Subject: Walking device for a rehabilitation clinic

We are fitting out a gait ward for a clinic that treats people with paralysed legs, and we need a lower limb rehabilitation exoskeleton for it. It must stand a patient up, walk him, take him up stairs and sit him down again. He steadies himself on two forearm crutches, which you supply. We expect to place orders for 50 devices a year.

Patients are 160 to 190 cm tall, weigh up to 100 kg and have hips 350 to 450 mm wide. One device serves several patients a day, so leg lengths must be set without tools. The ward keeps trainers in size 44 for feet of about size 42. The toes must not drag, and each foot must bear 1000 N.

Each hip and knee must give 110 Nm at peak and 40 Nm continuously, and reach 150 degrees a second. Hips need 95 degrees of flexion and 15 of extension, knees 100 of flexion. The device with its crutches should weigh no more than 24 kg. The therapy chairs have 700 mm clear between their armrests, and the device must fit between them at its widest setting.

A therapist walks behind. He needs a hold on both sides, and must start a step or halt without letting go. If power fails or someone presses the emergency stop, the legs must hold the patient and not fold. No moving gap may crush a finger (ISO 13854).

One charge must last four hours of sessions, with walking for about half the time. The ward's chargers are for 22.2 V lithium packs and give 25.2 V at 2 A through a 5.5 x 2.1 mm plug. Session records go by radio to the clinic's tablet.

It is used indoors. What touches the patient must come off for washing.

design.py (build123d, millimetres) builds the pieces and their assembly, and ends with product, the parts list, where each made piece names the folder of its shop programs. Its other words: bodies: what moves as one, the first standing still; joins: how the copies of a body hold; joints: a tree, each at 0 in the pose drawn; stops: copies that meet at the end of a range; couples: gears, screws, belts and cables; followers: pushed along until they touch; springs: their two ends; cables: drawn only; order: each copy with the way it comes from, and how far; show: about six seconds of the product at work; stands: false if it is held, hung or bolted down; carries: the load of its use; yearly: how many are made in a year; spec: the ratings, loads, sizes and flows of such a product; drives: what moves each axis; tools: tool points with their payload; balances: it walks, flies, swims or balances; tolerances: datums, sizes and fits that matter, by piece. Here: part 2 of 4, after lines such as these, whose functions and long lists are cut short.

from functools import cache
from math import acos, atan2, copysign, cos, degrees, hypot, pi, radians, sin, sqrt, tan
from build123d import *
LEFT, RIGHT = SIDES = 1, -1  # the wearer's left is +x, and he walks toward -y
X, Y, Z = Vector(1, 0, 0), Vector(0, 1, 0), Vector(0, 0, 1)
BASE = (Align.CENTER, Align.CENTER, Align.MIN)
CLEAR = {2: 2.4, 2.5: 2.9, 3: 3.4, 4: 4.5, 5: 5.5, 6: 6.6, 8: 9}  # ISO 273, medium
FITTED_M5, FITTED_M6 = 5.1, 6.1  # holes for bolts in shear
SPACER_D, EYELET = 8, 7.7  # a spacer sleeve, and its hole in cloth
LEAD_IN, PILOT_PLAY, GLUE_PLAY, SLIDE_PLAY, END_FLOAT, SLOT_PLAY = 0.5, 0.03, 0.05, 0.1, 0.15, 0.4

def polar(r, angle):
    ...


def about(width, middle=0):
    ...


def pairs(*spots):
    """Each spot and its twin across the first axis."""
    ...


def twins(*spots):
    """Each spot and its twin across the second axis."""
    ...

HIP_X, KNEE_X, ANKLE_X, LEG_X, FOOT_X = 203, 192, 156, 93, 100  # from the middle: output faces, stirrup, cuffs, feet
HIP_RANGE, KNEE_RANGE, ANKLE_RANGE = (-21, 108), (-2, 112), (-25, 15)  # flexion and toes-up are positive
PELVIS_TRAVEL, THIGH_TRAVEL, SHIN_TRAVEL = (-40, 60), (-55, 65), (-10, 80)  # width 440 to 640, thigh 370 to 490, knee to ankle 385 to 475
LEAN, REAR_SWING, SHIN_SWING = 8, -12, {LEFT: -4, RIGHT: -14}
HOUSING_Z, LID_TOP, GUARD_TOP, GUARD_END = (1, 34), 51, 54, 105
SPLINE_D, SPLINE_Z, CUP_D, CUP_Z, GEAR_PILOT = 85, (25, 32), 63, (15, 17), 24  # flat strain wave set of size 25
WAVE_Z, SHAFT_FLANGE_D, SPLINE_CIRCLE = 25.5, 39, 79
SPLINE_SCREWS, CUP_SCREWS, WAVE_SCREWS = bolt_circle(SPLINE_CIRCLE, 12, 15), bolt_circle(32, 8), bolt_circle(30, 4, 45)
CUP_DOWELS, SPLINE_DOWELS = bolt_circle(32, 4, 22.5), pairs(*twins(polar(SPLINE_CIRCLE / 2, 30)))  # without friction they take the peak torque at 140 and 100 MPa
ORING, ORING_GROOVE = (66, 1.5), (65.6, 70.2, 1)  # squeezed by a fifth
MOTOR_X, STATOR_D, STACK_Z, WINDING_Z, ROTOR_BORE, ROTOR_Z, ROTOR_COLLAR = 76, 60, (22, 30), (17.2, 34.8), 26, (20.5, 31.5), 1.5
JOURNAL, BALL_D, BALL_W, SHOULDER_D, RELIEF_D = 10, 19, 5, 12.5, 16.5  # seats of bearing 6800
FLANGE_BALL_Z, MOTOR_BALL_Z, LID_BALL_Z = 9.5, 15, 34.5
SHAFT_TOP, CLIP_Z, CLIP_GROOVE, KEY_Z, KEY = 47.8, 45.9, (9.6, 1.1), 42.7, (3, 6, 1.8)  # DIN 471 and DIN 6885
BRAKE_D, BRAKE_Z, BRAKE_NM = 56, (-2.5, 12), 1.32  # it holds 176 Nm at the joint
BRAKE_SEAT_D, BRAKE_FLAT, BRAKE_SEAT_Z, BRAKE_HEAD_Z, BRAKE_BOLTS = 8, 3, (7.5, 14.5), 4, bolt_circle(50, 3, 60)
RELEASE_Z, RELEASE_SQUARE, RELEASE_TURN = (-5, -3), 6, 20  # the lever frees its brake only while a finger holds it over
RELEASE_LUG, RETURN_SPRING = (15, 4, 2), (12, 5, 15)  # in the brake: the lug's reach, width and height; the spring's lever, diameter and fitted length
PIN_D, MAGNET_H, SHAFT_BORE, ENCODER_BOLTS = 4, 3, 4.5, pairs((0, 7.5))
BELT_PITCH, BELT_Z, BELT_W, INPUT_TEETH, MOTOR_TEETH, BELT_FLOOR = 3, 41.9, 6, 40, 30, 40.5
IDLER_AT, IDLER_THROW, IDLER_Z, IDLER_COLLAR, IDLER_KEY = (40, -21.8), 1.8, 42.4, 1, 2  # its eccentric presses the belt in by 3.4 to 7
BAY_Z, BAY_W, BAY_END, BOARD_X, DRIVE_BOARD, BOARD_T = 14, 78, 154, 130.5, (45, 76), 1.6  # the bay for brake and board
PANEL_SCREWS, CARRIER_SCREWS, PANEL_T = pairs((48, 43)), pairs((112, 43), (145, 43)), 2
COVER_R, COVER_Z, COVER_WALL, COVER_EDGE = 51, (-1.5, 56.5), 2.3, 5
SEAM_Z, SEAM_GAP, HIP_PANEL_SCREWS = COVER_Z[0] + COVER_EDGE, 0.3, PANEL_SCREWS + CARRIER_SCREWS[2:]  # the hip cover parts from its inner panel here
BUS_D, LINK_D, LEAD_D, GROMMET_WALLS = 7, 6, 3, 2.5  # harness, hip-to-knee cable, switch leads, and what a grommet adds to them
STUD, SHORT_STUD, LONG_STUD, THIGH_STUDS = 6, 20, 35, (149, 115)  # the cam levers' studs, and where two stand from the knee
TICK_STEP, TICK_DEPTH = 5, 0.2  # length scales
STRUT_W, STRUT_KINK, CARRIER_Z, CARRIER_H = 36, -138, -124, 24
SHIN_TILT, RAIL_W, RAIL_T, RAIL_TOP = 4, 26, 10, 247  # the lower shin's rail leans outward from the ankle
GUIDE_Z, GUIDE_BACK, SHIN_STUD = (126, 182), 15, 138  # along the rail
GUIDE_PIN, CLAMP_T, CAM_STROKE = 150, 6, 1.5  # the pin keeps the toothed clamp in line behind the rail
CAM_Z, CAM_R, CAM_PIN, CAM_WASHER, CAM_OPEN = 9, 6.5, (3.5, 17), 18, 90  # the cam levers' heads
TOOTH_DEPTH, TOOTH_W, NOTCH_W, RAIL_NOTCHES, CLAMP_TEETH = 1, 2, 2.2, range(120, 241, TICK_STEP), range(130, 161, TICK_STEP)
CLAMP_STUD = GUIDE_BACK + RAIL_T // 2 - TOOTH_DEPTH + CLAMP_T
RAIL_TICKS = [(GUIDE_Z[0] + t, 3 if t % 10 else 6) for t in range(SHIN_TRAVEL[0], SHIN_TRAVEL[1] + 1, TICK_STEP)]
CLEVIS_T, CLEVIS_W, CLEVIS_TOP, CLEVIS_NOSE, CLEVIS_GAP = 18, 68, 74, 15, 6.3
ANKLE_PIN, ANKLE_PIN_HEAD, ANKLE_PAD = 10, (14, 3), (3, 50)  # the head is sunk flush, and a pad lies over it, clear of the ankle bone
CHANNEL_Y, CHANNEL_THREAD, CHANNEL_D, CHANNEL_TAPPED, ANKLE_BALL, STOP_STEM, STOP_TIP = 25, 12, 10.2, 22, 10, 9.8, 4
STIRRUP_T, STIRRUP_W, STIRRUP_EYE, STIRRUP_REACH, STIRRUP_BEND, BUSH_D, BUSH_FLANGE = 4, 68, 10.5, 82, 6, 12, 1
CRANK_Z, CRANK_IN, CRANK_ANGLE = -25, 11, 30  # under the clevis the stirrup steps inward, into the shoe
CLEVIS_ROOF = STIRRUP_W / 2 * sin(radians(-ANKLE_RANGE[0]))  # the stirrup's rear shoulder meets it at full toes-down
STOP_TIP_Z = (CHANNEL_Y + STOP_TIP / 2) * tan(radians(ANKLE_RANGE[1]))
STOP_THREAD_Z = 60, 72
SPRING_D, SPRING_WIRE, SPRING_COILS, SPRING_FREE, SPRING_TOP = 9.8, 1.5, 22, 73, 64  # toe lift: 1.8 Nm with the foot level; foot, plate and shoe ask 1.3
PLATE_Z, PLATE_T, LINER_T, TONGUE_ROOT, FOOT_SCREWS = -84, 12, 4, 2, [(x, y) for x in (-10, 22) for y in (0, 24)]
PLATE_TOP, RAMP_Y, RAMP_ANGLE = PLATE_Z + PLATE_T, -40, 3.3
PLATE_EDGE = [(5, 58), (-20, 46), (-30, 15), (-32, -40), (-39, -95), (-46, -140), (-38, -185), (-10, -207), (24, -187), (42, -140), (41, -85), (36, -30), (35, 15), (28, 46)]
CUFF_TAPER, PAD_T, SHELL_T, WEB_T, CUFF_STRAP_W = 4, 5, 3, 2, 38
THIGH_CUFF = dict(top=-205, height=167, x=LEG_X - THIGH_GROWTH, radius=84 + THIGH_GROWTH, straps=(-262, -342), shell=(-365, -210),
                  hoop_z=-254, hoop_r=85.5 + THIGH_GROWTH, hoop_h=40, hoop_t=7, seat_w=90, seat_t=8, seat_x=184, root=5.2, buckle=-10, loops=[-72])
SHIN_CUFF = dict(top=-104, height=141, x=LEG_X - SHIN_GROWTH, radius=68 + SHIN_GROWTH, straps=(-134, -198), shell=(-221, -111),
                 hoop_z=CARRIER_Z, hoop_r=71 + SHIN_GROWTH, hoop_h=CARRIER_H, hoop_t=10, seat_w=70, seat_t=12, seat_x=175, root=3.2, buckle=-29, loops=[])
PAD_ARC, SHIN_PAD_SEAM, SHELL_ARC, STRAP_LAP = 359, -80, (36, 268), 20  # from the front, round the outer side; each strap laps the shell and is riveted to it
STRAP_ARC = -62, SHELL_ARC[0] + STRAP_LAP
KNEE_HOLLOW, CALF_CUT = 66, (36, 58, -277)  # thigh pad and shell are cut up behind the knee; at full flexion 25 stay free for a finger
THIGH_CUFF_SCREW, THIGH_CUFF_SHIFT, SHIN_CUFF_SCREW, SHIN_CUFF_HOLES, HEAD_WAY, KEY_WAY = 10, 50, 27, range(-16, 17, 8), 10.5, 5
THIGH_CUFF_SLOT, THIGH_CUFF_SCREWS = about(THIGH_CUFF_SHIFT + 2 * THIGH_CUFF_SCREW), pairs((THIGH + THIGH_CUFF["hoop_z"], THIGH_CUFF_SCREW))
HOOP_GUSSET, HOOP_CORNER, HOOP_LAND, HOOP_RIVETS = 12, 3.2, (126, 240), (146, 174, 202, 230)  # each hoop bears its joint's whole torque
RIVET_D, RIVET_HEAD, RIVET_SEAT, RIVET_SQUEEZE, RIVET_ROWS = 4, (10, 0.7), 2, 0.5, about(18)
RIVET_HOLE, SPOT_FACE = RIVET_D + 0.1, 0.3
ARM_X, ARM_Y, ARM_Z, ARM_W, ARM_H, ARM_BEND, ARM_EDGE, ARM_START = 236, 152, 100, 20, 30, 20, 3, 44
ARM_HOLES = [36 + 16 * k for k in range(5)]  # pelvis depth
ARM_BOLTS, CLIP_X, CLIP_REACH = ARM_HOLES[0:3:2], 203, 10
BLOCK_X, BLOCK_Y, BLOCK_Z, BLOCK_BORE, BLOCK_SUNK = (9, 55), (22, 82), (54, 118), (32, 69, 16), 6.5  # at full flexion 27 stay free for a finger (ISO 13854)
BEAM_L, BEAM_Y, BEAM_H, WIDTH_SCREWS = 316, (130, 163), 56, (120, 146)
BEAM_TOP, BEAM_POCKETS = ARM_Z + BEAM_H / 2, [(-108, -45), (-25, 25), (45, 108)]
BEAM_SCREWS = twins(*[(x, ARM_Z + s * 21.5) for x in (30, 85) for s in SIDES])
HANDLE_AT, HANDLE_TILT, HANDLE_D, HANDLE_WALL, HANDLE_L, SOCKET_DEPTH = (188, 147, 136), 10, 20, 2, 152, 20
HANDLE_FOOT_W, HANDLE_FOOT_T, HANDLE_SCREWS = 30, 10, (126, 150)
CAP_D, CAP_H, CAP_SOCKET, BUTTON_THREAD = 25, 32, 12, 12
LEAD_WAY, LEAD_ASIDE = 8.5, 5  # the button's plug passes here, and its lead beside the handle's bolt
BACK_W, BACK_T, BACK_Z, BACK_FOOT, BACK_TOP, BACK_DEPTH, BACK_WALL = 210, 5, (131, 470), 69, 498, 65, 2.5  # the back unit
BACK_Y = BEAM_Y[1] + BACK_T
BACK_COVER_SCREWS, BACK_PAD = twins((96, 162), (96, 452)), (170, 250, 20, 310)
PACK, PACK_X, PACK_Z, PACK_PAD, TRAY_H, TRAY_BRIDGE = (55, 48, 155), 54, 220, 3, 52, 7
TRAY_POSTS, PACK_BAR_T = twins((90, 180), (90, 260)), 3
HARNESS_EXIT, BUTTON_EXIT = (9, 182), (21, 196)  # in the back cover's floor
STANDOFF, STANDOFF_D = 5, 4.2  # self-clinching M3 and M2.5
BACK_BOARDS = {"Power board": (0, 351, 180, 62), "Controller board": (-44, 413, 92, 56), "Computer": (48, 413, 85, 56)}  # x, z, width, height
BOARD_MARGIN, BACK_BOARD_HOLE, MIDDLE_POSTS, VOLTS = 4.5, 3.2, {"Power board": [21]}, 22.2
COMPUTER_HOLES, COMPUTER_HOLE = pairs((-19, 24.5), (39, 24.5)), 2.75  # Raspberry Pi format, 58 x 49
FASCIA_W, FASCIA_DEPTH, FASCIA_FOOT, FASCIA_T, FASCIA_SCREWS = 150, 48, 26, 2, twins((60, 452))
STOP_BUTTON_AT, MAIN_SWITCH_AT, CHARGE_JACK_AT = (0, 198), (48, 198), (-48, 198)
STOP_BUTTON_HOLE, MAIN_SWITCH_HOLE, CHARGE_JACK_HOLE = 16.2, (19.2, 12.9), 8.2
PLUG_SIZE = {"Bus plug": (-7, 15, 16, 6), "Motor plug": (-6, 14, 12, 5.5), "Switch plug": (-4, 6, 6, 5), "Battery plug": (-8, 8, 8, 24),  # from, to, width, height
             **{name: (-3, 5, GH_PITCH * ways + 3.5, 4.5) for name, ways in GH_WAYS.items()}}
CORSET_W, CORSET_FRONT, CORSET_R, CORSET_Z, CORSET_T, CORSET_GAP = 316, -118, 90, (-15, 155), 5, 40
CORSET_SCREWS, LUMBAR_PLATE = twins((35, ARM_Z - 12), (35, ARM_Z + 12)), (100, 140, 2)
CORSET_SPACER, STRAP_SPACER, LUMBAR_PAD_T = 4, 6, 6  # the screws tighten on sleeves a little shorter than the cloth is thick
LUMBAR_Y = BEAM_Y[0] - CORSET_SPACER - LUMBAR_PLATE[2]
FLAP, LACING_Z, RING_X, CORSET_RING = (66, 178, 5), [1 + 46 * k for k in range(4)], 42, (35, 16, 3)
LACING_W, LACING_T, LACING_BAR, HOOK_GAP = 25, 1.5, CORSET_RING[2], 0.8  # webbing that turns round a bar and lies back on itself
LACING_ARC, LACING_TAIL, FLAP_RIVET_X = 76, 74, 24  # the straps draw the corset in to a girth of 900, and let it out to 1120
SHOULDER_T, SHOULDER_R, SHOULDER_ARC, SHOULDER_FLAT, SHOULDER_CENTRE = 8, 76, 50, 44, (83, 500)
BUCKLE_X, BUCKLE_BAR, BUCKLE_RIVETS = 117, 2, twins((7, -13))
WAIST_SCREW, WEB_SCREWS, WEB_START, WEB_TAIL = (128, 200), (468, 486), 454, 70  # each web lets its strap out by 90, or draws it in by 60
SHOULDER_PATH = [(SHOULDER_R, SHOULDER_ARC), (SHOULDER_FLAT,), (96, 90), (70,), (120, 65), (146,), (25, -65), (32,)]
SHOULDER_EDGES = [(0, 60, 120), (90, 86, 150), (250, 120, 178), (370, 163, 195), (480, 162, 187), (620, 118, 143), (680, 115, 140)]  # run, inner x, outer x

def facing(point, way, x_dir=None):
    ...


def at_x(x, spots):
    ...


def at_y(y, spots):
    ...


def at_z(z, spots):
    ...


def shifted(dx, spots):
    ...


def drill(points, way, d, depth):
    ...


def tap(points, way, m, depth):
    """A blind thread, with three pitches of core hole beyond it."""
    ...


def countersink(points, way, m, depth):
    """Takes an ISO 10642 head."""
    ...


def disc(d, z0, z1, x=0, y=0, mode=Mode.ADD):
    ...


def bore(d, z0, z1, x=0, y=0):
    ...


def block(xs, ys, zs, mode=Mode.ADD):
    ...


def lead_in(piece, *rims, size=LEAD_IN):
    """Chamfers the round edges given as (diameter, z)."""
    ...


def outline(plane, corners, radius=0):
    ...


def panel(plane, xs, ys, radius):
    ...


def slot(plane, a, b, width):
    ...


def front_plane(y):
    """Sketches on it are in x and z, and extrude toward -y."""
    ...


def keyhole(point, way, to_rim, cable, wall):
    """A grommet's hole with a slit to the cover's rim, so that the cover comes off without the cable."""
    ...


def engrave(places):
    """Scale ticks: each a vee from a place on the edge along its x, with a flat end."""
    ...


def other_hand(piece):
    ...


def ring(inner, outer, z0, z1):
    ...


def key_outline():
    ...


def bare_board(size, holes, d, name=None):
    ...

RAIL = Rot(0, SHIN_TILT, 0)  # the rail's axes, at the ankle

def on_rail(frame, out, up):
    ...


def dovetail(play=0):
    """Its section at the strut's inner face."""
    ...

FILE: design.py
def make_rail_clamp():
    """In the rail's axes. The lever draws its teeth into the rail's; opened, it lets them out."""
    tips = TOOTH_DEPTH - RAIL_T / 2
    with BuildPart() as clamp:
        block((tips - CLAMP_T, tips), about(RAIL_W), (CLAMP_TEETH[0] - TOOTH_W / 2, CLAMP_TEETH[-1] + TOOTH_W / 2))
        for z in CLAMP_TEETH[1:]:
            block((-RAIL_T / 2, tips), about(RAIL_W), about(TICK_STEP - TOOTH_W, z - TICK_STEP / 2), Mode.SUBTRACT)
        drill([(tips, 0, SHIN_STUD)], -X, STUD, CLAMP_T)
        drill([(tips, 0, GUIDE_PIN)], -X, FITTED_M6, CLAMP_T)
    return clamp.part


def rail_ticks():
    return [(RAIL * facing((RAIL_T / 2, (RAIL_W - SLIDE_PLAY) / 2, z), X, -Y), length) for z, length in RAIL_TICKS]


def clevis_outline(x, top):
    half = CLEVIS_W / 2
    with BuildSketch(Plane.YZ.offset(x)) as head:
        Polygon((-half, top), (-half, -6), (0, -CLEVIS_NOSE), (half, -6), (half, top), align=None)
        fillet([v for v in head.vertices() if v.Y < 0], 8)
    return head.sketch


def make_lower_shin():
    near, far = SHIN_STUD + SHIN_TRAVEL[0] + SLOT_PLAY / 2, GUIDE_PIN + SHIN_TRAVEL[1] - SLOT_PLAY / 2
    inner_face = Plane(RAIL * Plane.YZ.offset(-RAIL_T / 2).location)
    with BuildPart() as shin:
        extrude(clevis_outline(0, CLEVIS_TOP), CLEVIS_T / 2, both=True)
        with Locations(RAIL):
            block(about(RAIL_T), about(RAIL_W - SLIDE_PLAY), (20, RAIL_TOP))
        fillet(shin.edges().filter_by(Axis.Y).sort_by_distance((0, 0, CLEVIS_TOP))[0], 3.5)
        extrude(slot(inner_face, (0, near), (0, far), STUD + SLOT_PLAY), RAIL_T, mode=Mode.SUBTRACT)
        with BuildSketch(inner_face), Locations(*[(0, z) for z in RAIL_NOTCHES]):
            Rectangle(RAIL_W, NOTCH_W)
        extrude(amount=TOOTH_DEPTH, mode=Mode.SUBTRACT)
        block(about(CLEVIS_GAP), about(CLEVIS_W), (-CLEVIS_TOP, CLEVIS_ROOF), Mode.SUBTRACT)
        drill([(-CLEVIS_T / 2, 0, 0)], X, ANKLE_PIN, CLEVIS_T)
        drill([(-CLEVIS_T / 2, 0, 0)], X, ANKLE_PIN_HEAD[0] + 0.5, ANKLE_PIN_HEAD[1])
        channels = at_z(CLEVIS_TOP, pairs((0, CHANNEL_Y)))
        drill(channels, -Z, CHANNEL_THREAD, CHANNEL_TAPPED)
        drill(channels, -Z, CHANNEL_D, 2 * CLEVIS_TOP)
        engrave(rail_ticks())
    return shin.part


def make_ankle_pad():
    thickness, top = ANKLE_PAD
    with BuildPart() as pad:
        extrude(clevis_outline(-CLEVIS_T / 2, top), -thickness)
    return pad.part


def stirrup_line():
    """The corners of the strip's middle, in x and z, from the shoulders on which spring and stop bear to the tongue's end."""
    under, step = PLATE_TOP - STIRRUP_T / 2, CRANK_Z - CRANK_IN / tan(radians(CRANK_ANGLE))
    return [(0, 0), (0, CRANK_Z), (-CRANK_IN, step), (-CRANK_IN, under), (-STIRRUP_REACH, under)]


def make_stirrup():
    half = STIRRUP_T / 2
    with BuildPart() as stirrup:
        with BuildLine(Plane.XZ):
            FilletPolyline(*stirrup_line(), radius=STIRRUP_BEND + half)
        with BuildSketch():
            Rectangle(STIRRUP_T, STIRRUP_W)
        sweep()
        with BuildSketch(Plane.YZ):
            Circle(STIRRUP_EYE)
        extrude(amount=half, both=True)
        drill([(-half, 0, 0)], X, BUSH_D, STIRRUP_T)
        drill(at_z(PLATE_TOP, shifted(FOOT_X - ANKLE_X, sorted(set(pairs(*FOOT_SCREWS))))), -Z, 5, STIRRUP_T)  # tapped for either foot
    return stirrup.part


def make_ankle_bush():
    half = STIRRUP_T / 2
    with BuildPart() as bush:
        disc(BUSH_D - GLUE_PLAY, -half, half)
        disc(BUSH_D + 7, half, half + BUSH_FLANGE)
        bore(ANKLE_PIN, -half, half + BUSH_FLANGE)
        lead_in(bush, (BUSH_D - GLUE_PLAY, -half), size=0.3)
    return bush.part


def make_ankle_stop():
    """Turned down, it limits toes-up to anything from 15 to 0 degrees. The channel guides its stem, and its cone lies flat on the stirrup."""
    low, high = STOP_THREAD_Z
    cone = (STOP_STEM - STOP_TIP) / 2 * tan(radians(ANKLE_RANGE[1]))
    with BuildPart() as screw:
        with Locations((0, 0, STOP_TIP_Z)):
            Cone(STOP_TIP / 2, STOP_STEM / 2, cone, align=BASE)
        disc(STOP_STEM, STOP_TIP_Z + cone, low)
        disc(CHANNEL_THREAD, low, high)
        lead_in(screw, (CHANNEL_THREAD, low), size=1)
        block(about(CHANNEL_THREAD), about(1.8), (high - 2, high), Mode.SUBTRACT)
    return screw.part


def ball_height(toes_up):
    """The ball rides on the stirrup's rear arm."""
    return ANKLE_BALL / 2 / cos(radians(toes_up)) - CHANNEL_Y * tan(radians(toes_up))


def spring_foot(side):
    return ball_height(-SHIN_SWING[side]) + sqrt((ANKLE_BALL / 2) ** 2 - (SPRING_D / 2 - SPRING_WIRE) ** 2)


def make_ankle_spring_left():
    return ring(SPRING_D - 2 * SPRING_WIRE, SPRING_D, 0, SPRING_TOP - spring_foot(LEFT))


def make_ankle_spring_right():
    return ring(SPRING_D - 2 * SPRING_WIRE, SPRING_D, 0, SPRING_TOP - spring_foot(RIGHT))


def insole():
    with BuildSketch() as sole:
        with BuildLine():
            Spline(*PLATE_EDGE, periodic=True)
        make_face()
    return sole.sketch


def under_foot(rise=0):
    """The plate's side view, or with a rise the liner's: level under the heel, and falling to the toes."""
    length, top = PLATE_T / tan(radians(RAMP_ANGLE)) - 1, PLATE_T + rise
    return outline(Plane.YZ, [(length, 0), (length, top), (RAMP_Y, top), (RAMP_Y - length, top - length * tan(radians(RAMP_ANGLE))), (RAMP_Y - length, 0)])


@cache
def make_foot_plate_left():
    with BuildPart() as plate:
        extrude(insole(), PLATE_T, dir=Z)
        extrude(under_foot(), STIRRUP_REACH, both=True, mode=Mode.INTERSECT)
        extrude(panel(Plane.YZ, about(STIRRUP_W + 2 * TONGUE_ROOT + SLOT_PLAY), (PLATE_T - STIRRUP_T, 2 * PLATE_T), TONGUE_ROOT), STIRRUP_REACH, both=True, mode=Mode.SUBTRACT)
        countersink(at_z(0, FOOT_SCREWS), Z, 5, PLATE_T)
    return plate.part


def make_foot_plate_right():
    return other_hand(make_foot_plate_left())


@cache
def make_foot_liner_left():
    with BuildPart() as liner:
        extrude(insole(), PLATE_T + LINER_T, dir=Z)
        extrude(under_foot(LINER_T), STIRRUP_REACH, both=True, mode=Mode.INTERSECT)
        extrude(under_foot(), STIRRUP_REACH, both=True, mode=Mode.SUBTRACT)
    return liner.part


def make_foot_liner_right():
    return other_hand(make_foot_liner_left())


# ---- Cuffs, about the limb's own axis

def cuff_section(cuff, angle, depth=0):
    """The plane of the cuff's wall at that angle from the front: x out of the pad's skin (or depth under it), y up along it from its top."""
    return Plane(Rot(0, 0, angle - 90) * Pos(cuff["radius"], 0, cuff["top"]) * Rot(0, CUFF_TAPER, 0) * Pos(-depth, 0, 0) * Plane.XZ.location)


def cuff_band(cuff, arc, heights, thickness, depth=0, mode=Mode.ADD):
    low, high = (z - cuff["top"] for z in heights)
    revolve(outline(cuff_section(cuff, arc[0], depth), [(0, low), (thickness, low), (thickness, high), (0, high)]), Axis.Z, arc[1] - arc[0], mode=mode)


def thigh_pad_height(angle):
    """Cut up behind the knee, but 3 longer than the shell as far as the shell's lower corners."""
    rear = max(0, -cos(radians(angle)))
    height = THIGH_CUFF["height"] - KNEE_HOLLOW * rear ** 2
    low_radius = THIGH_CUFF["radius"] - THIGH_CUFF["height"] * sin(radians(CUFF_TAPER))
    if rear * low_radius < CALF_CUT[0] + 8:
        return max(height, THIGH_CUFF["top"] - THIGH_CUFF["shell"][0] + 3)
    return height


def make_thigh_pad():
    with BuildPart() as pad:
        for k in range(37):
            angle = (360 - PAD_ARC) / 2 + PAD_ARC * k / 36
            with BuildSketch(cuff_section(THIGH_CUFF, angle)):
                Rectangle(PAD_T, thigh_pad_height(angle), align=Align.MAX)
        loft()
    return pad.part


def make_shin_pad():
    with BuildPart() as pad:
        cuff_band(SHIN_CUFF, about(PAD_ARC, 180), (SHIN_CUFF["top"] - SHIN_CUFF["height"], SHIN_CUFF["top"]), PAD_T, PAD_T)
    return pad.part


def on_cuff(cuff, angle, z, out=0, side=LEFT):
    """A place so far out of the pad's skin: z outward, x toward the other leg."""
    return cuff_section(cuff, side * angle).location * facing((out, z - cuff["top"], 0), X, side * Z)


def buckle_arc(cuff):
    """The short strap runs from under the shell's inner ear to its buckle."""
    return SHELL_ARC[1] - STRAP_LAP - 360, cuff["buckle"] + STRAP_LAP / 2


def strap_holes(arc, loops=()):
    """Angles and heights from the strap's middle; it is punched for either leg."""
    middle = sum(arc) / 2
    return twins(*[(arc[1] - STRAP_LAP / 2 - middle, up) for up in RIVET_ROWS], *[(angle - middle, 0) for angle in loops])


def cuff_strap(cuff, row, arc, loops=()):
    z = cuff["straps"][row]
    with BuildPart() as strap:
        cuff_band(cuff, about(arc[1] - arc[0]), about(CUFF_STRAP_W, z), WEB_T, strap_depth(arc))
        with Locations(*[on_cuff(cuff, angle, z + up) for angle, up in strap_holes(arc, loops)]):
            bore(RIVET_HOLE, -1, SHELL_T + WEB_T + 1)
    return strap.part


def strap_depth(arc):
    """The long strap lies over the shell and the buckle's base, the short one on the pad."""
    return -SHELL_T if arc == STRAP_ARC else 0


def make_upper_thigh_strap():
    return cuff_strap(THIGH_CUFF, 0, STRAP_ARC)


def make_lower_thigh_strap():
    return cuff_strap(THIGH_CUFF, 1, STRAP_ARC)


def make_upper_shin_strap():
    return cuff_strap(SHIN_CUFF, 0, STRAP_ARC)


def make_lower_shin_strap():
    return cuff_strap(SHIN_CUFF, 1, STRAP_ARC)


def make_upper_thigh_buckle_strap():
    return cuff_strap(THIGH_CUFF, 0, buckle_arc(THIGH_CUFF), THIGH_CUFF["loops"])


def make_lower_thigh_buckle_strap():
    return cuff_strap(THIGH_CUFF, 1, buckle_arc(THIGH_CUFF), THIGH_CUFF["loops"])


def make_upper_shin_buckle_strap():
    return cuff_strap(SHIN_CUFF, 0, buckle_arc(SHIN_CUFF))


def make_lower_shin_buckle_strap():
    return cuff_strap(SHIN_CUFF, 1, buckle_arc(SHIN_CUFF))


def strap_anchors(cuff, side=LEFT):
    """Under the outer heads of the rivets that hold the straps to the shell."""
    top = SHELL_T + WEB_T
    ends = (SHELL_ARC[0] + STRAP_LAP / 2, top + SPOT_FACE - RIVET_SQUEEZE), (SHELL_ARC[1] - STRAP_LAP / 2, top)
    return [on_cuff(cuff, angle, z + up, out, side) for angle, out in ends for z in cuff["straps"] for up in RIVET_ROWS]


def hoop_rivets(cuff):
    """Where each comes out of the hoop, and which way."""
    ways = [Vector(polar(1, angle - 90)) for angle in HOOP_RIVETS]
    return [(way * (cuff["hoop_r"] + cuff["hoop_t"]), way) for way in ways]


def hoop_grip(cuff):
    return cuff["hoop_t"] + SHELL_T


def cuff_hoop(cuff):
    """Takes the cuff's push from behind the limb round to a flat seat on the carrier; turned over, it serves the right leg."""
    face, half, far = cuff["seat_x"] - cuff["x"], cuff["seat_w"] / 2, 2 * cuff["hoop_r"]
    with BuildSketch() as plan:
        Circle(cuff["hoop_r"] + cuff["hoop_t"])
        Polygon((0, 0), (0, half), (far, half), (0, far), polar(far, HOOP_LAND[1] - 90), align=None, mode=Mode.INTERSECT)
        with Locations((face, half)):
            Rectangle(face, HOOP_GUSSET, align=(Align.MAX, Align.MIN))
        Circle(cuff["hoop_r"], mode=Mode.SUBTRACT)
        with Locations((face, half)):
            Rectangle(cuff["seat_t"], 2 * half, align=Align.MAX)
        back = half + HOOP_GUSSET
        roots = [plan.vertices().sort_by_distance(p)[0] for p in ((face - cuff["seat_t"], half), (sqrt((cuff["hoop_r"] + cuff["hoop_t"]) ** 2 - back ** 2), back))]
        fillet(plan.vertices() - roots, HOOP_CORNER)
        fillet([plan.vertices().sort_by_distance(root)[0] for root in roots], cuff["root"])
    extrude(plan.sketch, cuff["hoop_h"] / 2, both=True)
    for point, way in hoop_rivets(cuff):
        drill([point], -way, RIVET_HOLE, hoop_grip(cuff))


def make_thigh_hoop():
    with BuildPart() as hoop:
        cuff_hoop(THIGH_CUFF)
        extrude(slot(Plane.YZ.offset(THIGH_CUFF["seat_x"] - THIGH_CUFF["x"]), *[(y, 0) for y in THIGH_CUFF_SLOT], CLEAR[5]), -THIGH_CUFF["seat_t"], mode=Mode.SUBTRACT)
    return hoop.part


def make_shin_hoop():
    with BuildPart() as hoop:
        cuff_hoop(SHIN_CUFF)
        drill(at_x(SHIN_CUFF["seat_x"] - SHIN_CUFF["x"], twins((SHIN_CUFF_SCREW, 0))), -X, CLEAR[5], SHIN_CUFF["seat_t"])
    return hoop.part


def cuff_shell(cuff):
    """Spreads the hoop's push over the back of the limb, and takes the straps' pull to the hoop."""
    r, z, face = cuff["hoop_r"], cuff["hoop_z"], cuff["seat_x"] - cuff["x"]
    low, high = about(cuff["hoop_h"], z)
    cuff_band(cuff, SHELL_ARC, cuff["shell"], SHELL_T)
    within = [(cuff["radius"] + 1 + (height - cuff["top"]) * tan(radians(CUFF_TAPER)), height) for height in (high, low)]
    land = outline(Plane(Rot(0, 0, HOOP_LAND[0] - 90) * Plane.XZ.location), [(r, low), (r, high), *within])
    revolve(land, Axis.Z, HOOP_LAND[1] - HOOP_LAND[0])
    block((face - cuff["seat_t"], face), about(cuff["seat_w"]), about(cuff["hoop_h"] + 2 * SEAM_GAP, z), Mode.SUBTRACT)
    for point, way in hoop_rivets(cuff):
        seat = point - hoop_grip(cuff) * way + z * Z
        drill([seat], way, RIVET_HOLE, hoop_grip(cuff))
        drill([seat], -way, HEAD_WAY, SHELL_T)
    ear = SHELL_ARC[1] - STRAP_LAP
    for strap in cuff["straps"]:  # an ear is raised over each short strap
        cuff_band(cuff, (ear - 3, SHELL_ARC[1]), about(CUFF_STRAP_W + 6, strap), SHELL_T, -WEB_T)
        cuff_band(cuff, (ear - 0.3, SHELL_ARC[1] + 1), about(CUFF_STRAP_W + 1, strap), WEB_T + 1, 1, Mode.SUBTRACT)
    grip = SHELL_T + WEB_T - RIVET_SQUEEZE
    with Locations(*strap_anchors(cuff)):
        bore(RIVET_HOLE, -grip, 1)
        bore(HEAD_WAY, -grip - 1, -grip)


@cache
def make_thigh_shell_left():
    low, (start, end, high) = THIGH_CUFF["shell"][0] - 1, CALF_CUT
    with BuildPart() as shell:
        cuff_shell(THIGH_CUFF)
        extrude(outline(Plane.YZ, [(start, low), (2 * end, low), (2 * end, high), (end, high)]), 2 * end, both=True, mode=Mode.SUBTRACT)
        for ends, width in ((about(THIGH_CUFF_SHIFT), HEAD_WAY), (THIGH_CUFF_SLOT, KEY_WAY)):
            extrude(slot(Plane.YZ, *[(y, THIGH_CUFF["hoop_z"]) for y in ends], width), 100, mode=Mode.SUBTRACT)
    return shell.part


def make_thigh_shell_right():
    return other_hand(make_thigh_shell_left())


@cache
def make_shin_shell_left():
    with BuildPart() as shell:
        cuff_shell(SHIN_CUFF)
        drill(at_x(0, twins((SHIN_CUFF_SCREW, CARRIER_Z))), X, HEAD_WAY, 100)
    return shell.part


def make_shin_shell_right():
    return other_hand(make_shin_shell_left())


def make_thigh_carrier():
    """In the knee drive's axes."""
    low, high = THIGH_CUFF["seat_x"] - KNEE_X, HOUSING_Z[0] - PANEL_T
    with BuildPart() as carrier:
        extrude(panel(Plane.XY.offset(low), (CARRIER_SCREWS[0][0] - 7, THIGH_CUFF_SCREWS[0][0] + THIGH_CUFF["hoop_h"] / 2), about(2 * COVER_R - 2), 7), high - low)
        countersink(at_z(low, CARRIER_SCREWS), Z, 4, high - low)
        drill(at_z(low, THIGH_CUFF_SCREWS), Z, 5, high - low)
    return carrier.part


def make_shin_carrier():
    """It slides in the strut's dovetail; the lever's stud is screwed into the hole that suits the wearer."""
    face, tongue = Plane.YZ.offset(SHIN_CUFF["seat_x"] - KNEE_X), dovetail(SLIDE_PLAY)
    blank = panel(face, about(SHIN_CUFF["seat_w"]), about(CARRIER_H, CARRIER_Z), 2)
    with BuildPart() as carrier:
        extrude(outline(Plane.XZ, tongue), SHIN_CUFF["seat_w"], both=True)
        extrude(blank, -face.origin.X, mode=Mode.INTERSECT)
        extrude(blank, tongue[0][0] - face.origin.X)
        drill([(0, y, CARRIER_Z) for y in SHIN_CUFF_HOLES], -X, STUD, -face.origin.X)
        drill(at_x(0, twins((SHIN_CUFF_SCREW, CARRIER_Z))), -X, 5, -face.origin.X)
    return carrier.part


# ---- Pelvis and handles

def make_pelvis_beam():
    front, rear = BEAM_Y
    with BuildPart() as beam:
        block(about(BEAM_L), BEAM_Y, about(BEAM_H, ARM_Z))
        block(about(BEAM_L), (ARM_Y - (ARM_W - SLIDE_PLAY) / 2, rear), about(ARM_H, ARM_Z), Mode.SUBTRACT)
        for xs in BEAM_POCKETS:
            extrude(panel(front_plane(front), xs, about(BEAM_H - 10, ARM_Z), 9), -7, mode=Mode.SUBTRACT)
        drill(at_y(front, twins(*[(x, ARM_Z) for x in WIDTH_SCREWS])), Y, 8, ARM_Y - front)
        drill(at_y(front, CORSET_SCREWS), Y, 5, ARM_Y - front)
        tap(at_y(rear, BEAM_SCREWS), -Y, 6, 14)
        drill(at_z(BEAM_TOP, twins(*[(x, HANDLE_AT[1]) for x in HANDLE_SCREWS])), -Z, 6, BEAM_H / 2)
    return beam.part


def make_pelvis_arm():
    """Turned over, it serves the right side."""
    half = (ARM_W - SLIDE_PLAY) / 2
    tip = BLOCK_Y[0] + 2
    near, far = WIDTH_SCREWS[0] - PELVIS_TRAVEL[1] + SLOT_PLAY / 2, WIDTH_SCREWS[1] - PELVIS_TRAVEL[0] - SLOT_PLAY / 2
    with BuildPart() as arm:
        with BuildSketch() as plan:
            Polygon((ARM_START, ARM_Y - half), (ARM_X - half, ARM_Y - half), (ARM_X - half, tip), (ARM_X + half, tip), (ARM_X + half, ARM_Y + half), (ARM_START, ARM_Y + half), align=None)
            fillet(plan.vertices().sort_by_distance((ARM_X - half, ARM_Y - half))[0], ARM_BEND)
            fillet(plan.vertices().sort_by_distance((ARM_X + half, ARM_Y + half))[0], ARM_BEND + ARM_W)
            fillet(plan.vertices().group_by(Axis.X)[0] + plan.vertices().group_by(Axis.Y)[0], ARM_EDGE + 1)
        extrude(amount=(ARM_H - SLIDE_PLAY) / 2, both=True)
        fillet(arm.edges().group_by(Axis.Z)[0] + arm.edges().group_by(Axis.Z)[-1], ARM_EDGE)
        extrude(slot(front_plane(ARM_Y), (near, 0), (far, 0), 8 + SLOT_PLAY), half, both=True, mode=Mode.SUBTRACT)
        drill([(ARM_X + half, y, 0) for y in ARM_HOLES], -X, FITTED_M6, ARM_W)
        tap([(CLIP_X, ARM_Y + half, 0)], -Y, 4, 8)
    return arm.part


HANDLE = Pos(HANDLE_AT[0], 0, HANDLE_AT[2]) * Rot(0, HANDLE_TILT, 0)  # the socket's floor, in the foot's axes


def make_handle_foot():
    half, top = HANDLE_FOOT_W / 2, BEAM_TOP + HANDLE_FOOT_T
    start = HANDLE_SCREWS[0] - 9
    with BuildPart() as foot:
        with BuildSketch(Plane.XZ) as side:
            Polygon((start, BEAM_TOP), (HANDLE_AT[0] + half - 1, BEAM_TOP), on_rail(HANDLE, half, SOCKET_DEPTH), on_rail(HANDLE, -half, SOCKET_DEPTH),
                    (HANDLE_AT[0] - half - 4, top), (start, top), align=None)
            fillet([v for v in side.vertices() if v.X > start and v.Y <= top], 8)
        extrude(amount=half, both=True)
        drill([(x, 0, BEAM_TOP) for x in HANDLE_SCREWS], Z, CLEAR[6], HANDLE_FOOT_T)
        with Locations(HANDLE):
            bore(HANDLE_D + SLIDE_PLAY, 0, SOCKET_DEPTH)
            bore(LEAD_WAY, -SOCKET_DEPTH, 0, LEAD_ASIDE)
            drill([(0, -half, SOCKET_DEPTH / 2)], Y, FITTED_M5, HANDLE_FOOT_W)
    return foot.part


def make_handle_tube():
    with BuildPart() as tube:
        disc(HANDLE_D, 0, HANDLE_L)
        bore(HANDLE_D - 2 * HANDLE_WALL, 0, HANDLE_L)
        drill([(0, -HANDLE_D / 2, SOCKET_DEPTH / 2)], Y, FITTED_M5, HANDLE_D)
    return tube.part


def make_handle_cap():
    with BuildPart() as cap:
        disc(CAP_D, 0, CAP_H)
        bore(HANDLE_D + SLIDE_PLAY, 0, CAP_SOCKET)
        bore(BUTTON_THREAD, 0, CAP_H)
        lead_in(cap, (CAP_D, CAP_H), size=3)
        lead_in(cap, (HANDLE_D + SLIDE_PLAY, 0))
    return cap.part


# ---- Back unit

def board_holes(name):
    _, _, width, height = BACK_BOARDS[name]
    return pairs(*[(x, height / 2 - BOARD_MARGIN) for x in [*about(width - 2 * BOARD_MARGIN), *MIDDLE_POSTS.get(name, [])]])


def on_back_plate(name, holes):
    x, z, _, _ = BACK_BOARDS[name]
    return [(x - u, z + v) for u, v in holes]


STANDOFFS = [hole for name in ("Power board", "Controller board") for hole in on_back_plate(name, board_holes(name))]
COMPUTER_STANDOFFS, WEB_ANCHORS = on_back_plate("Computer", COMPUTER_HOLES), twins(*[(BUCKLE_X, z) for z in WEB_SCREWS])


def make_back_plate():
    with BuildPart() as plate:
        with BuildSketch(front_plane(BACK_Y)) as blank:
            with Locations((0, BACK_FOOT)):
                Rectangle(BACK_W, BACK_TOP - BACK_FOOT, align=(Align.CENTER, Align.MIN))
            with Locations((0, WAIST_SCREW[1])):
                Rectangle(2 * WAIST_SCREW[0] + 32, 36)
            with Locations((0, WEB_START)):
                Rectangle(2 * BUCKLE_X + 32, BACK_TOP - WEB_START, align=(Align.CENTER, Align.MIN))
            fillet(blank.vertices(), 10)
        extrude(amount=BACK_T)
        for spots, d in ((BEAM_SCREWS, CLEAR[6]), (BACK_COVER_SCREWS, CLEAR[4]), (STANDOFFS + COMPUTER_STANDOFFS, STANDOFF_D), (TRAY_POSTS + FASCIA_SCREWS, 4),
                         (WEB_ANCHORS + twins(WAIST_SCREW), 5)):
            drill(at_y(BACK_Y, spots), -Y, d, BACK_T)
    return plate.part


def make_back_pad():
    width, height, thickness, middle = BACK_PAD
    with BuildPart() as pad:
        extrude(panel(front_plane(BEAM_Y[1]), about(width), about(height, middle), 30), thickness)
    return pad.part


def make_battery_tray():
    width, _, height = PACK
    plate = front_plane(BACK_Y)
    with BuildPart() as tray:
        extrude(panel(plate, about(2 * PACK_X + width + 7), about(height + 7, PACK_Z), 5), -TRAY_BRIDGE)
        extrude(panel(plate, about(2 * PACK_X - width - 7), about(height - 10, PACK_Z), 5), -TRAY_BRIDGE, mode=Mode.SUBTRACT)
        for x, z in TRAY_POSTS:
            extrude(panel(plate, about(14, x), about(20, z), 3), -TRAY_H)
        for s in SIDES:
            extrude(panel(plate, about(width + 7, s * PACK_X), about(height + 7, PACK_Z), 5), -20)
            block(about(width + 0.6, s * PACK_X), (BACK_Y, BACK_Y + TRAY_H), about(height + 0.6, PACK_Z), Mode.SUBTRACT)
        drill(at_y(BACK_Y, TRAY_POSTS), Y, CLEAR[4], TRAY_H)
    return tray.part


def make_battery_pad():
    with BuildPart() as pad:
        extrude(panel(Plane.XZ, about(PACK[0] - 2), about(PACK[2] - 2), 3), -PACK_PAD)
    return pad.part


def make_battery_bar():
    reach = TRAY_POSTS[0][0]
    with BuildPart() as bar:
        extrude(panel(Plane.XZ, about(2 * reach + 14), about(20), 3), -PACK_BAR_T)
        drill(at_y(0, twins((reach, 0))), Y, CLEAR[4], PACK_BAR_T)
    return bar.part


def make_power_board():
    return bare_board(BACK_BOARDS["Power board"][2:], board_holes("Power board"), BACK_BOARD_HOLE, "Power board")


def make_controller_board():
    return bare_board(BACK_BOARDS["Controller board"][2:], board_holes("Controller board"), BACK_BOARD_HOLE, "Controller board")


def make_button_panel():
    top = BACK_Z[1]
    with BuildPart() as fascia:
        with BuildSketch(Plane.YZ) as section:
            Polygon((BACK_Y, top - FASCIA_FOOT), (BACK_Y + FASCIA_T, top - FASCIA_FOOT), (BACK_Y + FASCIA_T, top - FASCIA_T), (BACK_Y + FASCIA_DEPTH, top - FASCIA_T),
                    (BACK_Y + FASCIA_DEPTH, top), (BACK_Y, top), align=None)
            fillet(section.vertices().sort_by_distance((BACK_Y + FASCIA_T, top - FASCIA_T))[0], FASCIA_T)
            fillet(section.vertices().sort_by_distance((BACK_Y, top))[0], 2 * FASCIA_T)
        extrude(amount=FASCIA_W / 2, both=True)
        drill(at_y(BACK_Y, FASCIA_SCREWS), Y, CLEAR[4], FASCIA_T)
        drill(at_z(top, [STOP_BUTTON_AT]), -Z, STOP_BUTTON_HOLE, FASCIA_T)
        drill(at_z(top, [CHARGE_JACK_AT]), -Z, CHARGE_JACK_HOLE, FASCIA_T)
        block(*map(about, MAIN_SWITCH_HOLE, MAIN_SWITCH_AT), (top - FASCIA_T, top), Mode.SUBTRACT)
    return fascia.part

def make_back_cover():
    low, high = BACK_Z
    plate = front_plane(BACK_Y)
    with BuildPart() as room:
        extrude(panel(plate, about(BACK_W - 2 * BACK_WALL), (low + BACK_WALL, high - BACK_WALL), 22 - BACK_WALL), BACK_WALL - BACK_DEPTH)
        fillet(room.edges().group_by(Axis.Y)[-1], 16 - BACK_WALL)
    with BuildPart() as cover:
        extrude(panel(plate, about(BACK_W), BACK_Z, 22), -BACK_DEPTH)
        fillet(cover.edges().group_by(Axis.Y)[-1], 16)
        add(room.part, mode=Mode.SUBTRACT)
        for x, z in BACK_COVER_SCREWS:
            extrude(panel(plate, about(13, x + copysign(1.5, x)), about(11, z), 2), -12)
        drill(at_y(BACK_Y, BACK_COVER_SCREWS), Y, 5, 8)  # heat-set inserts M4
        block(about(FASCIA_W + 1), (BACK_Y, BACK_Y + FASCIA_DEPTH + 0.5), (high - BACK_WALL, high), Mode.SUBTRACT)
        with BuildSketch(front_plane(BACK_Y + BACK_DEPTH)):  # vents over the boards
            with Locations((0, 390)), GridLocations(64, 9, 2, 8):
                SlotOverall(52, 3)
        extrude(amount=BACK_WALL, mode=Mode.SUBTRACT)
        for exit_at, d in ((HARNESS_EXIT, BUS_D), (BUTTON_EXIT, LEAD_D)):
            for x, y in twins(exit_at):
                keyhole((x, y, low), Z, (BACK_Y - y) * Y, d, BACK_WALL)
    return cover.part


# ---- Corset and shoulder straps

def make_corset():
    low, high = CORSET_Z
    floor = Plane.XY.offset(low)
    with BuildPart() as corset:
        extrude(panel(floor, about(CORSET_W), (CORSET_FRONT, BEAM_Y[0]), CORSET_R), high - low)
        extrude(panel(floor, about(CORSET_W - 2 * CORSET_T), (CORSET_FRONT + CORSET_T, BEAM_Y[0] - CORSET_T), CORSET_R - CORSET_T), high - low, mode=Mode.SUBTRACT)
        block(about(CORSET_GAP), (CORSET_FRONT, 0), CORSET_Z, Mode.SUBTRACT)
        drill(at_y(BEAM_Y[0], CORSET_SCREWS), -Y, EYELET, CORSET_T)
    return corset.part


def lumbar_layer(y, thickness, hole):
    width, height, _ = LUMBAR_PLATE
    with BuildPart() as layer:
        extrude(panel(front_plane(y), about(width), about(height, sum(CORSET_Z) / 2), 20), thickness)
        drill(at_y(y, CORSET_SCREWS), -Y, hole, thickness)
    return layer.part


def make_lumbar_plate():
    return lumbar_layer(BEAM_Y[0] - CORSET_SPACER, LUMBAR_PLATE[2], CLEAR[5])


def make_lumbar_pad():
    return lumbar_layer(LUMBAR_Y, LUMBAR_PAD_T, HEAD_WAY)


def make_corset_flap():
    width, height, thickness = FLAP
    with BuildPart() as flap:
        extrude(panel(front_plane(CORSET_FRONT), about(width), about(height, sum(CORSET_Z) / 2), 14), thickness)
        drill(at_y(CORSET_FRONT, twins(*[(FLAP_RIVET_X, z) for z in LACING_Z])), -Y, RIVET_HOLE, thickness)
    return flap.part


def run_length(leg):
    return leg[0] * (radians(abs(leg[1])) if len(leg) > 1 else 1)


def along(place, path, run):
    """The place so far along a strap's middle line: z along the strap, y through it."""
    for leg in path:
        share = min(max(run / run_length(leg), 0), 1)
        if len(leg) == 1:
            place = place * Pos(0, 0, share * leg[0])
        else:
            centre = copysign(*leg)
            place = place * Pos(0, -centre, 0) * Rot(share * leg[1], 0, 0) * Pos(0, centre, 0)
        run -= run_length(leg)
    return place


def doubled_back(radius, arc, reach, tail):
    """The path of webbing that runs round a curve and on to a bar, turns round it, and lies back on itself as far as the angle of its tail."""
    half, bar, outer = LACING_T / 2, LACING_BAR / 2, radius + LACING_T + HOOK_GAP
    rise = radius + LACING_T + bar
    span = hypot(reach, rise)
    slant = degrees(acos((outer - bar) / span) - atan2(reach, rise))
    return [(radius + half, arc), (reach,), (bar + half, -180 - slant), (sqrt(span ** 2 - (outer - bar) ** 2),), (outer + half, slant - tail)]


def webbing(place, path):
    for leg in path:
        with BuildSketch(Plane(place)) as section:
            Rectangle(LACING_W, LACING_T)
        if len(leg) == 1:
            extrude(section.sketch, leg[0])
        else:
            hinge = Plane(place * Pos(0, -copysign(*leg), 0))
            revolve(section.sketch, Axis(hinge.origin, hinge.x_dir * copysign(1, leg[1])), abs(leg[1]))
        place = along(place, [leg], run_length(leg))


CORSET_CORNER = CORSET_W / 2 - CORSET_R, CORSET_FRONT + CORSET_R
LACING = (Pos(*CORSET_CORNER) * Rot(0, 0, LACING_ARC) * facing((0, -CORSET_R - LACING_T / 2, 0), -X, -Z),
          doubled_back(CORSET_R, LACING_ARC, CORSET_CORNER[0] - RING_X - (CORSET_RING[1] - LACING_BAR) / 2, LACING_TAIL))
SHOULDER = Pos(0, *SHOULDER_CENTRE) * Rot(90 - SHOULDER_ARC, 0, 0) * Pos(0, SHOULDER_R, 0), SHOULDER_PATH
SHOULDER_TOP, WEB_R = SHOULDER_CENTRE[1] + SHOULDER_R + SHOULDER_T / 2, BACK_Y - SHOULDER_CENTRE[0]
WEB = Pos(0, BACK_Y + LACING_T / 2, WEB_START), [(SHOULDER_TOP - WEB_R - WEB_START,), *doubled_back(WEB_R, 90, SHOULDER_FLAT / 2 - BUCKLE_BAR, WEB_TAIL)]


def make_corset_strap():
    """Sewn to the corset at its far end, it is drawn through a ring of the flap and pressed back on its hook-and-loop tape; turned over, it serves the right side."""
    with BuildPart() as strap:
        webbing(*LACING)
    return strap.part


def make_shoulder_web():
    """Runs from the back plate to the ladder buckle on the padded strap."""
    with BuildPart() as web:
        webbing(*WEB)
        drill([(0, BACK_Y, z) for z in WEB_SCREWS], Y, CLEAR[5], LACING_T)
    return web.part


def shoulder_edges(run):
    """The strap's inner and outer x there: the table's rows, evened out over 80 mm."""
    def between_rows(at, k):
        at = min(max(at, 0), SHOULDER_EDGES[-1][0])
        a, b = next((a, b) for a, b in zip(SHOULDER_EDGES, SHOULDER_EDGES[1:]) if at <= b[0])
        return a[k] + (b[k] - a[k]) * (at - a[0]) / (b[0] - a[0])
    return [sum(between_rows(run + d, k) for d in range(-40, 41)) / 81 for k in (1, 2)]


def buckle_place(side):
    """On top of the shoulder, z out of the strap."""
    return Pos(side * BUCKLE_X, SHOULDER_CENTRE[0] - SHOULDER_FLAT / 2, SHOULDER_TOP)


@cache
def make_shoulder_strap_left():
    with BuildPart() as strap:
        start = 0
        for leg in SHOULDER_PATH:
            for k in range(9):
                run = start + run_length(leg) * k / 8
                inner, outer = shoulder_edges(run)
                with BuildSketch(Plane(along(*SHOULDER, run) * Pos((inner + outer) / 2, 0, 0))):
                    Rectangle(outer - inner, SHOULDER_T)
            loft()
            start += run_length(leg)
        drill(at_y(BEAM_Y[1] + 1, [WAIST_SCREW]), -Y, EYELET, SHOULDER_T + 2)
        with Locations(buckle_place(LEFT)):
            drill(at_z(1, BUCKLE_RIVETS), -Z, RIVET_HOLE, SHOULDER_T + 2)
    return strap.part


def make_shoulder_strap_right():
    return other_hand(make_shoulder_strap_left())


# ---- Standard parts

KEY_SIZE = {2: 1.5, 2.5: 2, 3: 2.5, 4: 3, 5: 4, 6: 5, 8: 6}


def hexagon(z, across):
    with BuildSketch(Plane.XY.offset(z)) as shape:
        RegularPolygon(across / 2, 6, major_radius=False)
    return shape.sketch


@cache
def screw(name):
    """A socket screw by its name in the standard: cap, button, countersunk or set screw."""
    standard, size = name.split(" M")
    m, length = map(float, size.split("x"))
    key = KEY_SIZE[m] if standard == "ISO4762" else m / 2 if standard == "ISO4026" else {3: 2, 4: 2.5, 5: 3, 6: 4}[m]
    top = {"ISO4762": m, "ISO7380": 0.55 * m}.get(standard, 0)
    with BuildPart() as piece:
        disc(m, -length, 0)
        if standard == "ISO4762":
            head = {2: 3.8, 2.5: 4.5}.get(m, 1.5 * m + 1)
            disc(head, 0, top)
            lead_in(piece, (head, top), size=0.1 * m)
        elif standard == "ISO7380":
            r = min(1.9 * m, 10.5) / 2
            with BuildSketch(Plane.XZ):
                with BuildLine():
                    Polyline((0.42 * m, top), (0, top), (0, 0), (r, 0), (r, 0.08 * m))
                    RadiusArc((0.42 * m, top), (r, 0.08 * m), 1.1 * m)
                make_face()
            revolve()
        elif standard == "ISO10642":
            with Locations((0, 0, -0.62 * m)):
                Cone(m / 2, 1.12 * m, 0.62 * m, align=BASE)
        extrude(hexagon(top, key), -0.4 * m, mode=Mode.SUBTRACT)
    return piece.part


def lock_nut(m, across, body, height):
    with BuildPart() as nut:
        extrude(hexagon(0, across), body)
        disc(0.94 * across, 0, height)
        bore(m, 0, height)
    return nut.part


def dowel(d, length):
    with BuildPart() as pin:
        disc(d, 0, length)
        lead_in(pin, (d, 0), (d, length), size=0.1 * d)
    return pin.part


@cache
def rivet(grip):
    """Tubular, with two flat heads, as set."""
    head, height = RIVET_HEAD
    with BuildPart() as piece:
        disc(RIVET_D, -grip, 0)
        disc(head, 0, height)
        disc(head, -grip - height, -grip)
        lead_in(piece, (head, height), (head, -grip - height))
    return piece.part


def make_pulley_key():
    with BuildPart() as key:
        extrude(key_outline(), KEY[0])
    return key.part


def make_circlip():
    with BuildPart() as clip:
        disc(13, CLIP_Z, CLIP_Z + 1, x=0.3)
        block((-8, -5), about(6), (CLIP_Z, CLIP_Z + 1))
        bore(CLIP_GROOVE[0], CLIP_Z, CLIP_Z + 1)
        block((-8, 0), about(1.2), (CLIP_Z, CLIP_Z + 1), Mode.SUBTRACT)
    return clip.part


def make_lid_seal():
    with BuildPart() as seal:
        Torus(sum(ORING) / 2, ORING[1] / 2)
    return seal.part


def make_ankle_pin():
    head, height = ANKLE_PIN_HEAD
    with BuildPart() as pin:
        disc(head, -height, 0)
        disc(ANKLE_PIN - 0.04, -CLEVIS_T, 0)
        disc(8, -CLEVIS_T - 12, 0)
        extrude(hexagon(0, 5), -height, mode=Mode.SUBTRACT)
    return pin.part


def make_ankle_ball():
    with BuildPart() as ball:
        Sphere(ANKLE_BALL / 2)
    return ball.part


def grommet(cable, wall):
    """It closes round the cable and grips it; drawn without its split"""
    with BuildPart() as piece:
        disc(cable + GROMMET_WALLS, -wall, 0)
        for z in (0, -wall - 1.2):
            disc(cable + GROMMET_WALLS + 2, z, z + 1.2)
        bore(cable, -wall - 1.2, 1.2)
    return piece.part


def make_cable_clip():
    eye = BUS_D / 2 + 1
    with BuildPart() as clip:
        block(about(9), (-5, CLIP_REACH), (0, 1))
        with BuildSketch(Plane.YZ), Locations((CLIP_REACH, eye)):
            Circle(eye)
            Circle(BUS_D / 2, mode=Mode.SUBTRACT)
        extrude(amount=4.5, both=True)
        bore(CLEAR[4], 0, 1)
    return clip.part


# ---- Bought units

def make_circular_spline():
    with BuildPart() as spline:
        add(ring(CUP_D + 0.6, SPLINE_D, *SPLINE_Z))
        drill(at_z(SPLINE_Z[0], SPLINE_SCREWS), Z, CLEAR[3], SPLINE_Z[1])
        drill(at_z(SPLINE_Z[0], SPLINE_DOWELS), Z, 3, SPLINE_Z[1])
    return spline.part


def make_flexspline():
    with BuildPart() as cup:
        disc(CUP_D, CUP_Z[0], SPLINE_Z[1] - 0.5)
        bore(CUP_D - 1.2, CUP_Z[0] + 0.6, SPLINE_Z[1])
        disc(40, *CUP_Z)
        bore(GEAR_PILOT, *CUP_Z)
        drill(at_z(CUP_Z[0], CUP_SCREWS), Z, CLEAR[4], CUP_Z[1])
        drill(at_z(CUP_Z[0], CUP_DOWELS), Z, 4, CUP_Z[1])
    return cup.part


def make_wave_generator():
    top = SPLINE_Z[1]
    with BuildPart() as cam:
        disc(CUP_D - 1.4, WAVE_Z, top - 0.5)
        disc(40, WAVE_Z, top)
        for z in (WAVE_Z, top - 1.5):
            add(ring(50, 57, z, z + 1), mode=Mode.SUBTRACT)
        bore(GEAR_PILOT, WAVE_Z, top)
        drill(at_z(WAVE_Z, WAVE_SCREWS), Z, 3, top)
    return cam.part


def make_motor_stator():
    with BuildPart() as stator:
        add(ring(37, STATOR_D - GLUE_PLAY, *STACK_Z))
        with BuildSketch(Plane.XY.offset(WINDING_Z[0])), PolarLocations(23.9, 12):
            RectangleRounded(7.2, 10, 2.5)
        extrude(amount=WINDING_Z[1] - WINDING_Z[0])
    return stator.part


def release_lug(turns, play=0, mode=Mode.ADD):
    reach, width, height = RELEASE_LUG
    with Locations(*[Rot(0, 0, turn) for turn in turns]):
        block((0, reach + play), about(width), (-play, height + play), mode)


RETURN_SEAT = facing((RETURN_SPRING[0], RELEASE_LUG[1] / 2, RELEASE_LUG[2] / 2), Y)  # where the return spring bears on the lug


def make_brake_magnet():
    low, high = BRAKE_Z
    with BuildPart() as brake:
        disc(BRAKE_D, low, high)
        bore(41, BRAKE_SEAT_Z[0] + 1, high - 1)
        bore(14, BRAKE_SEAT_Z[0] - 1, high)
        bore(10.1, low, BRAKE_HEAD_Z + 0.1)
        release_lug((0, RELEASE_TURN / 2, RELEASE_TURN), SEAM_GAP, Mode.SUBTRACT)
        with Locations(RETURN_SEAT):
            bore(RETURN_SPRING[1] + SLOT_PLAY, -SEAM_GAP, RETURN_SPRING[2])
        drill(at_z(high, BRAKE_BOLTS), -Z, CLEAR[2.5], high)
        drill(at_z(BRAKE_HEAD_Z, BRAKE_BOLTS), -Z, 6.5, high)
    return brake.part


def make_brake_cam():
    """Turned against its return spring, it lifts the armature; its ramps have no crest, so it falls back when let go. They are not drawn"""
    end = RELEASE_Z[0] + 0.1
    with BuildPart() as cam:
        disc(10, RELEASE_Z[1], BRAKE_HEAD_Z)
        block(about(RELEASE_SQUARE), about(RELEASE_SQUARE), (end, 0))
        release_lug([0])
        bore(4, end, BRAKE_HEAD_Z - 1)
    return cam.part


def make_brake_return_spring():
    """Wire 0.8, 10 coils, 19 long when free: it holds the lever's eye back with 7 N, and with 14 N when turned."""
    _, outer, fitted = RETURN_SPRING
    return ring(outer - 1.6, outer, 0, fitted)


def make_brake_disc():
    high = BRAKE_Z[1]
    with BuildPart() as plate:
        disc(40, BRAKE_SEAT_Z[0] + 1.1, high - 1.1)
        disc(13, BRAKE_SEAT_Z[0], high - 0.5)
        with BuildSketch():
            Circle(BRAKE_SEAT_D / 2 + 0.02)
            split(bisect_by=Plane.YZ.offset(BRAKE_FLAT + 0.02), keep=Keep.BOTTOM)
        extrude(amount=high, mode=Mode.SUBTRACT)
    return plate.part


def tip_radius(teeth):
    return teeth * BELT_PITCH / (2 * pi) - 0.38  # 3MGT


def pulley(teeth, flange_z):
    r, low, high = tip_radius(teeth), BELT_Z - 0.2, BELT_Z + BELT_W + 0.2
    with BuildPart() as wheel:
        with BuildSketch(Plane.XY.offset(low)):
            Circle(r)
            with PolarLocations(r - 0.35, teeth):
                Circle(0.9, mode=Mode.SUBTRACT)
        extrude(amount=high - low)
        disc(2 * r + 3, flange_z, flange_z + 0.7)
        disc(SHOULDER_D, LID_BALL_Z + BALL_W, low)
        bore(21, CLIP_Z, LID_TOP)
        bore(JOURNAL, 0, LID_TOP)
        block((0, JOURNAL / 2 + 1.4), about(KEY[0]), (0, LID_TOP), Mode.SUBTRACT)
    return wheel.part


def belt_run(*wheels):
    """The ends of the straight between two wheels, each a centre and a radius; the idler's is negative, for it lies on the belt's back."""
    (a, first), (b, second) = wheels
    way = Vector(b) - Vector(a)
    normal = degrees(atan2(way.Y, way.X) + acos((first - second) / way.length))
    return [Vector(centre) + Vector(polar(radius, normal)) for centre, radius in wheels]


def make_belt():
    thickness = 1.2
    with BuildPart() as belt:
        with BuildSketch(Plane.XY.offset(BELT_Z)):
            for back, mode in ((thickness, Mode.ADD), (0, Mode.SUBTRACT)):
                large, small = ((0, 0), tip_radius(INPUT_TEETH) + back), ((MOTOR_X, 0), tip_radius(MOTOR_TEETH) + back)
                idler = IDLER_AT, back - thickness - BALL_D / 2
                (a, b), (c, d), (e, f) = belt_run(large, small), belt_run(small, idler), belt_run(idler, large)
                with BuildLine():
                    Line(a, b)
                    ThreePointArc(b, (MOTOR_X + small[1], 0), c)
                    Line(c, d)
                    TangentArc(d, e, tangent=d - c)
                    Line(e, f)
                    ThreePointArc(f, (-large[1], 0), a)
                make_face(mode=mode)
        extrude(amount=BELT_W)
    return belt.part


def make_encoder():
    with BuildPart() as module:
        disc(20, LID_TOP - BOARD_T, LID_TOP)
        block(about(6), about(5), (LID_TOP - BOARD_T - 1, LID_TOP))
        drill(at_z(LID_TOP, ENCODER_BOLTS), -Z, CLEAR[2], BOARD_T)
    return module.part


def plug(name):
    """A board socket with its plug in; the rib is the key."""
    start, end, width, height = PLUG_SIZE[name]
    with BuildPart() as pair:
        block((start, (start + end) / 2), about(width), (0, height))
        block((start, end), about(width - 1.2), (0.4, height - 0.6))
        block((start, end - 2), about(2), (1, height))
    return pair.part


def lever_blade():
    """Closed, it lies along x."""
    with BuildSketch(Plane.XZ) as blade:
        with BuildLine():
            Spline((0, 13), (14, 14.5), (34, 12), (52, 7.5), (66, 7))
        trace(line_width=4)
        with Locations((0, CAM_Z)):
            Circle(CAM_R)
        with Locations((66, 7)):
            Circle(2.6)
    extrude(blade.sketch, 7.5, both=True)


def lever_pin(play=0, mode=Mode.ADD):
    with Locations(facing((0, 0, CAM_Z + CAM_STROKE), Y)):
        Cylinder(CAM_PIN[0] + play, CAM_PIN[1], mode=mode)


def cam_lever(stud):
    """Its thrust washer stands on z = 0."""
    with BuildPart() as lever:
        disc(STUD, -stud, CAM_Z)
        disc(CAM_WASHER, 0, CAM_Z - CAM_R + 1)
        lever_blade()
        lever_pin()
    return lever.part


def make_shin_cam_lever():
    """Raised, its cam lets the stud out; the ends of its slot stop on the stud."""
    with BuildPart() as lever:
        lever_blade()
        lever_pin(0.02, Mode.SUBTRACT)
        block((-CAM_WASHER, STUD / 2), about(FITTED_M6), (0, CAM_Z + CAM_STROKE + STUD / 2), Mode.SUBTRACT)
    return lever.part


def make_shin_lever_stud():
    with BuildPart() as stud:
        disc(STUD, -CLAMP_STUD, CAM_Z + CAM_STROKE)
        lever_pin()
    return stud.part


def make_battery():
    with BuildPart() as pack:
        block(about(PACK[0]), (0, PACK[1]), about(PACK[2]))
        fillet(pack.edges(), 3)
    return pack.part


def make_computer():
    with BuildPart() as module:
        add(bare_board(BACK_BOARDS["Computer"][2:], COMPUTER_HOLES, COMPUTER_HOLE))
        block(about(26), about(26), (BOARD_T, 5))
        for x in range(-12, 13, 4):
            block(about(1.5, x), about(26), (5, 11))
        for y, width, length, height in ((-18, 16, 21, 13.5), (1, 13, 17, 16), (19, 13, 17, 16)):  # network and USB sockets
            block((-44, length - 44), about(width, y), (BOARD_T, BOARD_T + height))
        block((32, 40), about(11, 6), (BOARD_T, BOARD_T + 4.5))
    return module.part


def make_stop_button():
    with BuildPart() as button:
        disc(29, 11, 21)
        fillet(button.edges().sort_by(Axis.Z)[-1], 5)
        disc(20, 0, 11)
        disc(16, -28, 0)
    return button.part


def make_main_switch():
    with BuildPart() as switch:
        block(about(19), about(12.7), (-11, 0))
        block(about(7.8), about(4.8), (-17.1, 0))
        block(about(21), about(15), (0, 2))
        extrude(outline(Plane.XZ, [(-8.3, 2), (8.3, 2), (8.3, 5.1), (-8.3, 3.1)]), 5, both=True)
    return switch.part


def make_charge_jack():
    with BuildPart() as jack:
        disc(6.5, -13, 0)
        disc(8, -8, 0)
        disc(10, 0, 2)
        add(ring(2.1, 5.6, -7, 2), mode=Mode.SUBTRACT)
    return jack.part


def panel_nut(m, across, height):
    with BuildPart() as nut:
        extrude(hexagon(0, across), height)
        bore(m, 0, height)
    return nut.part
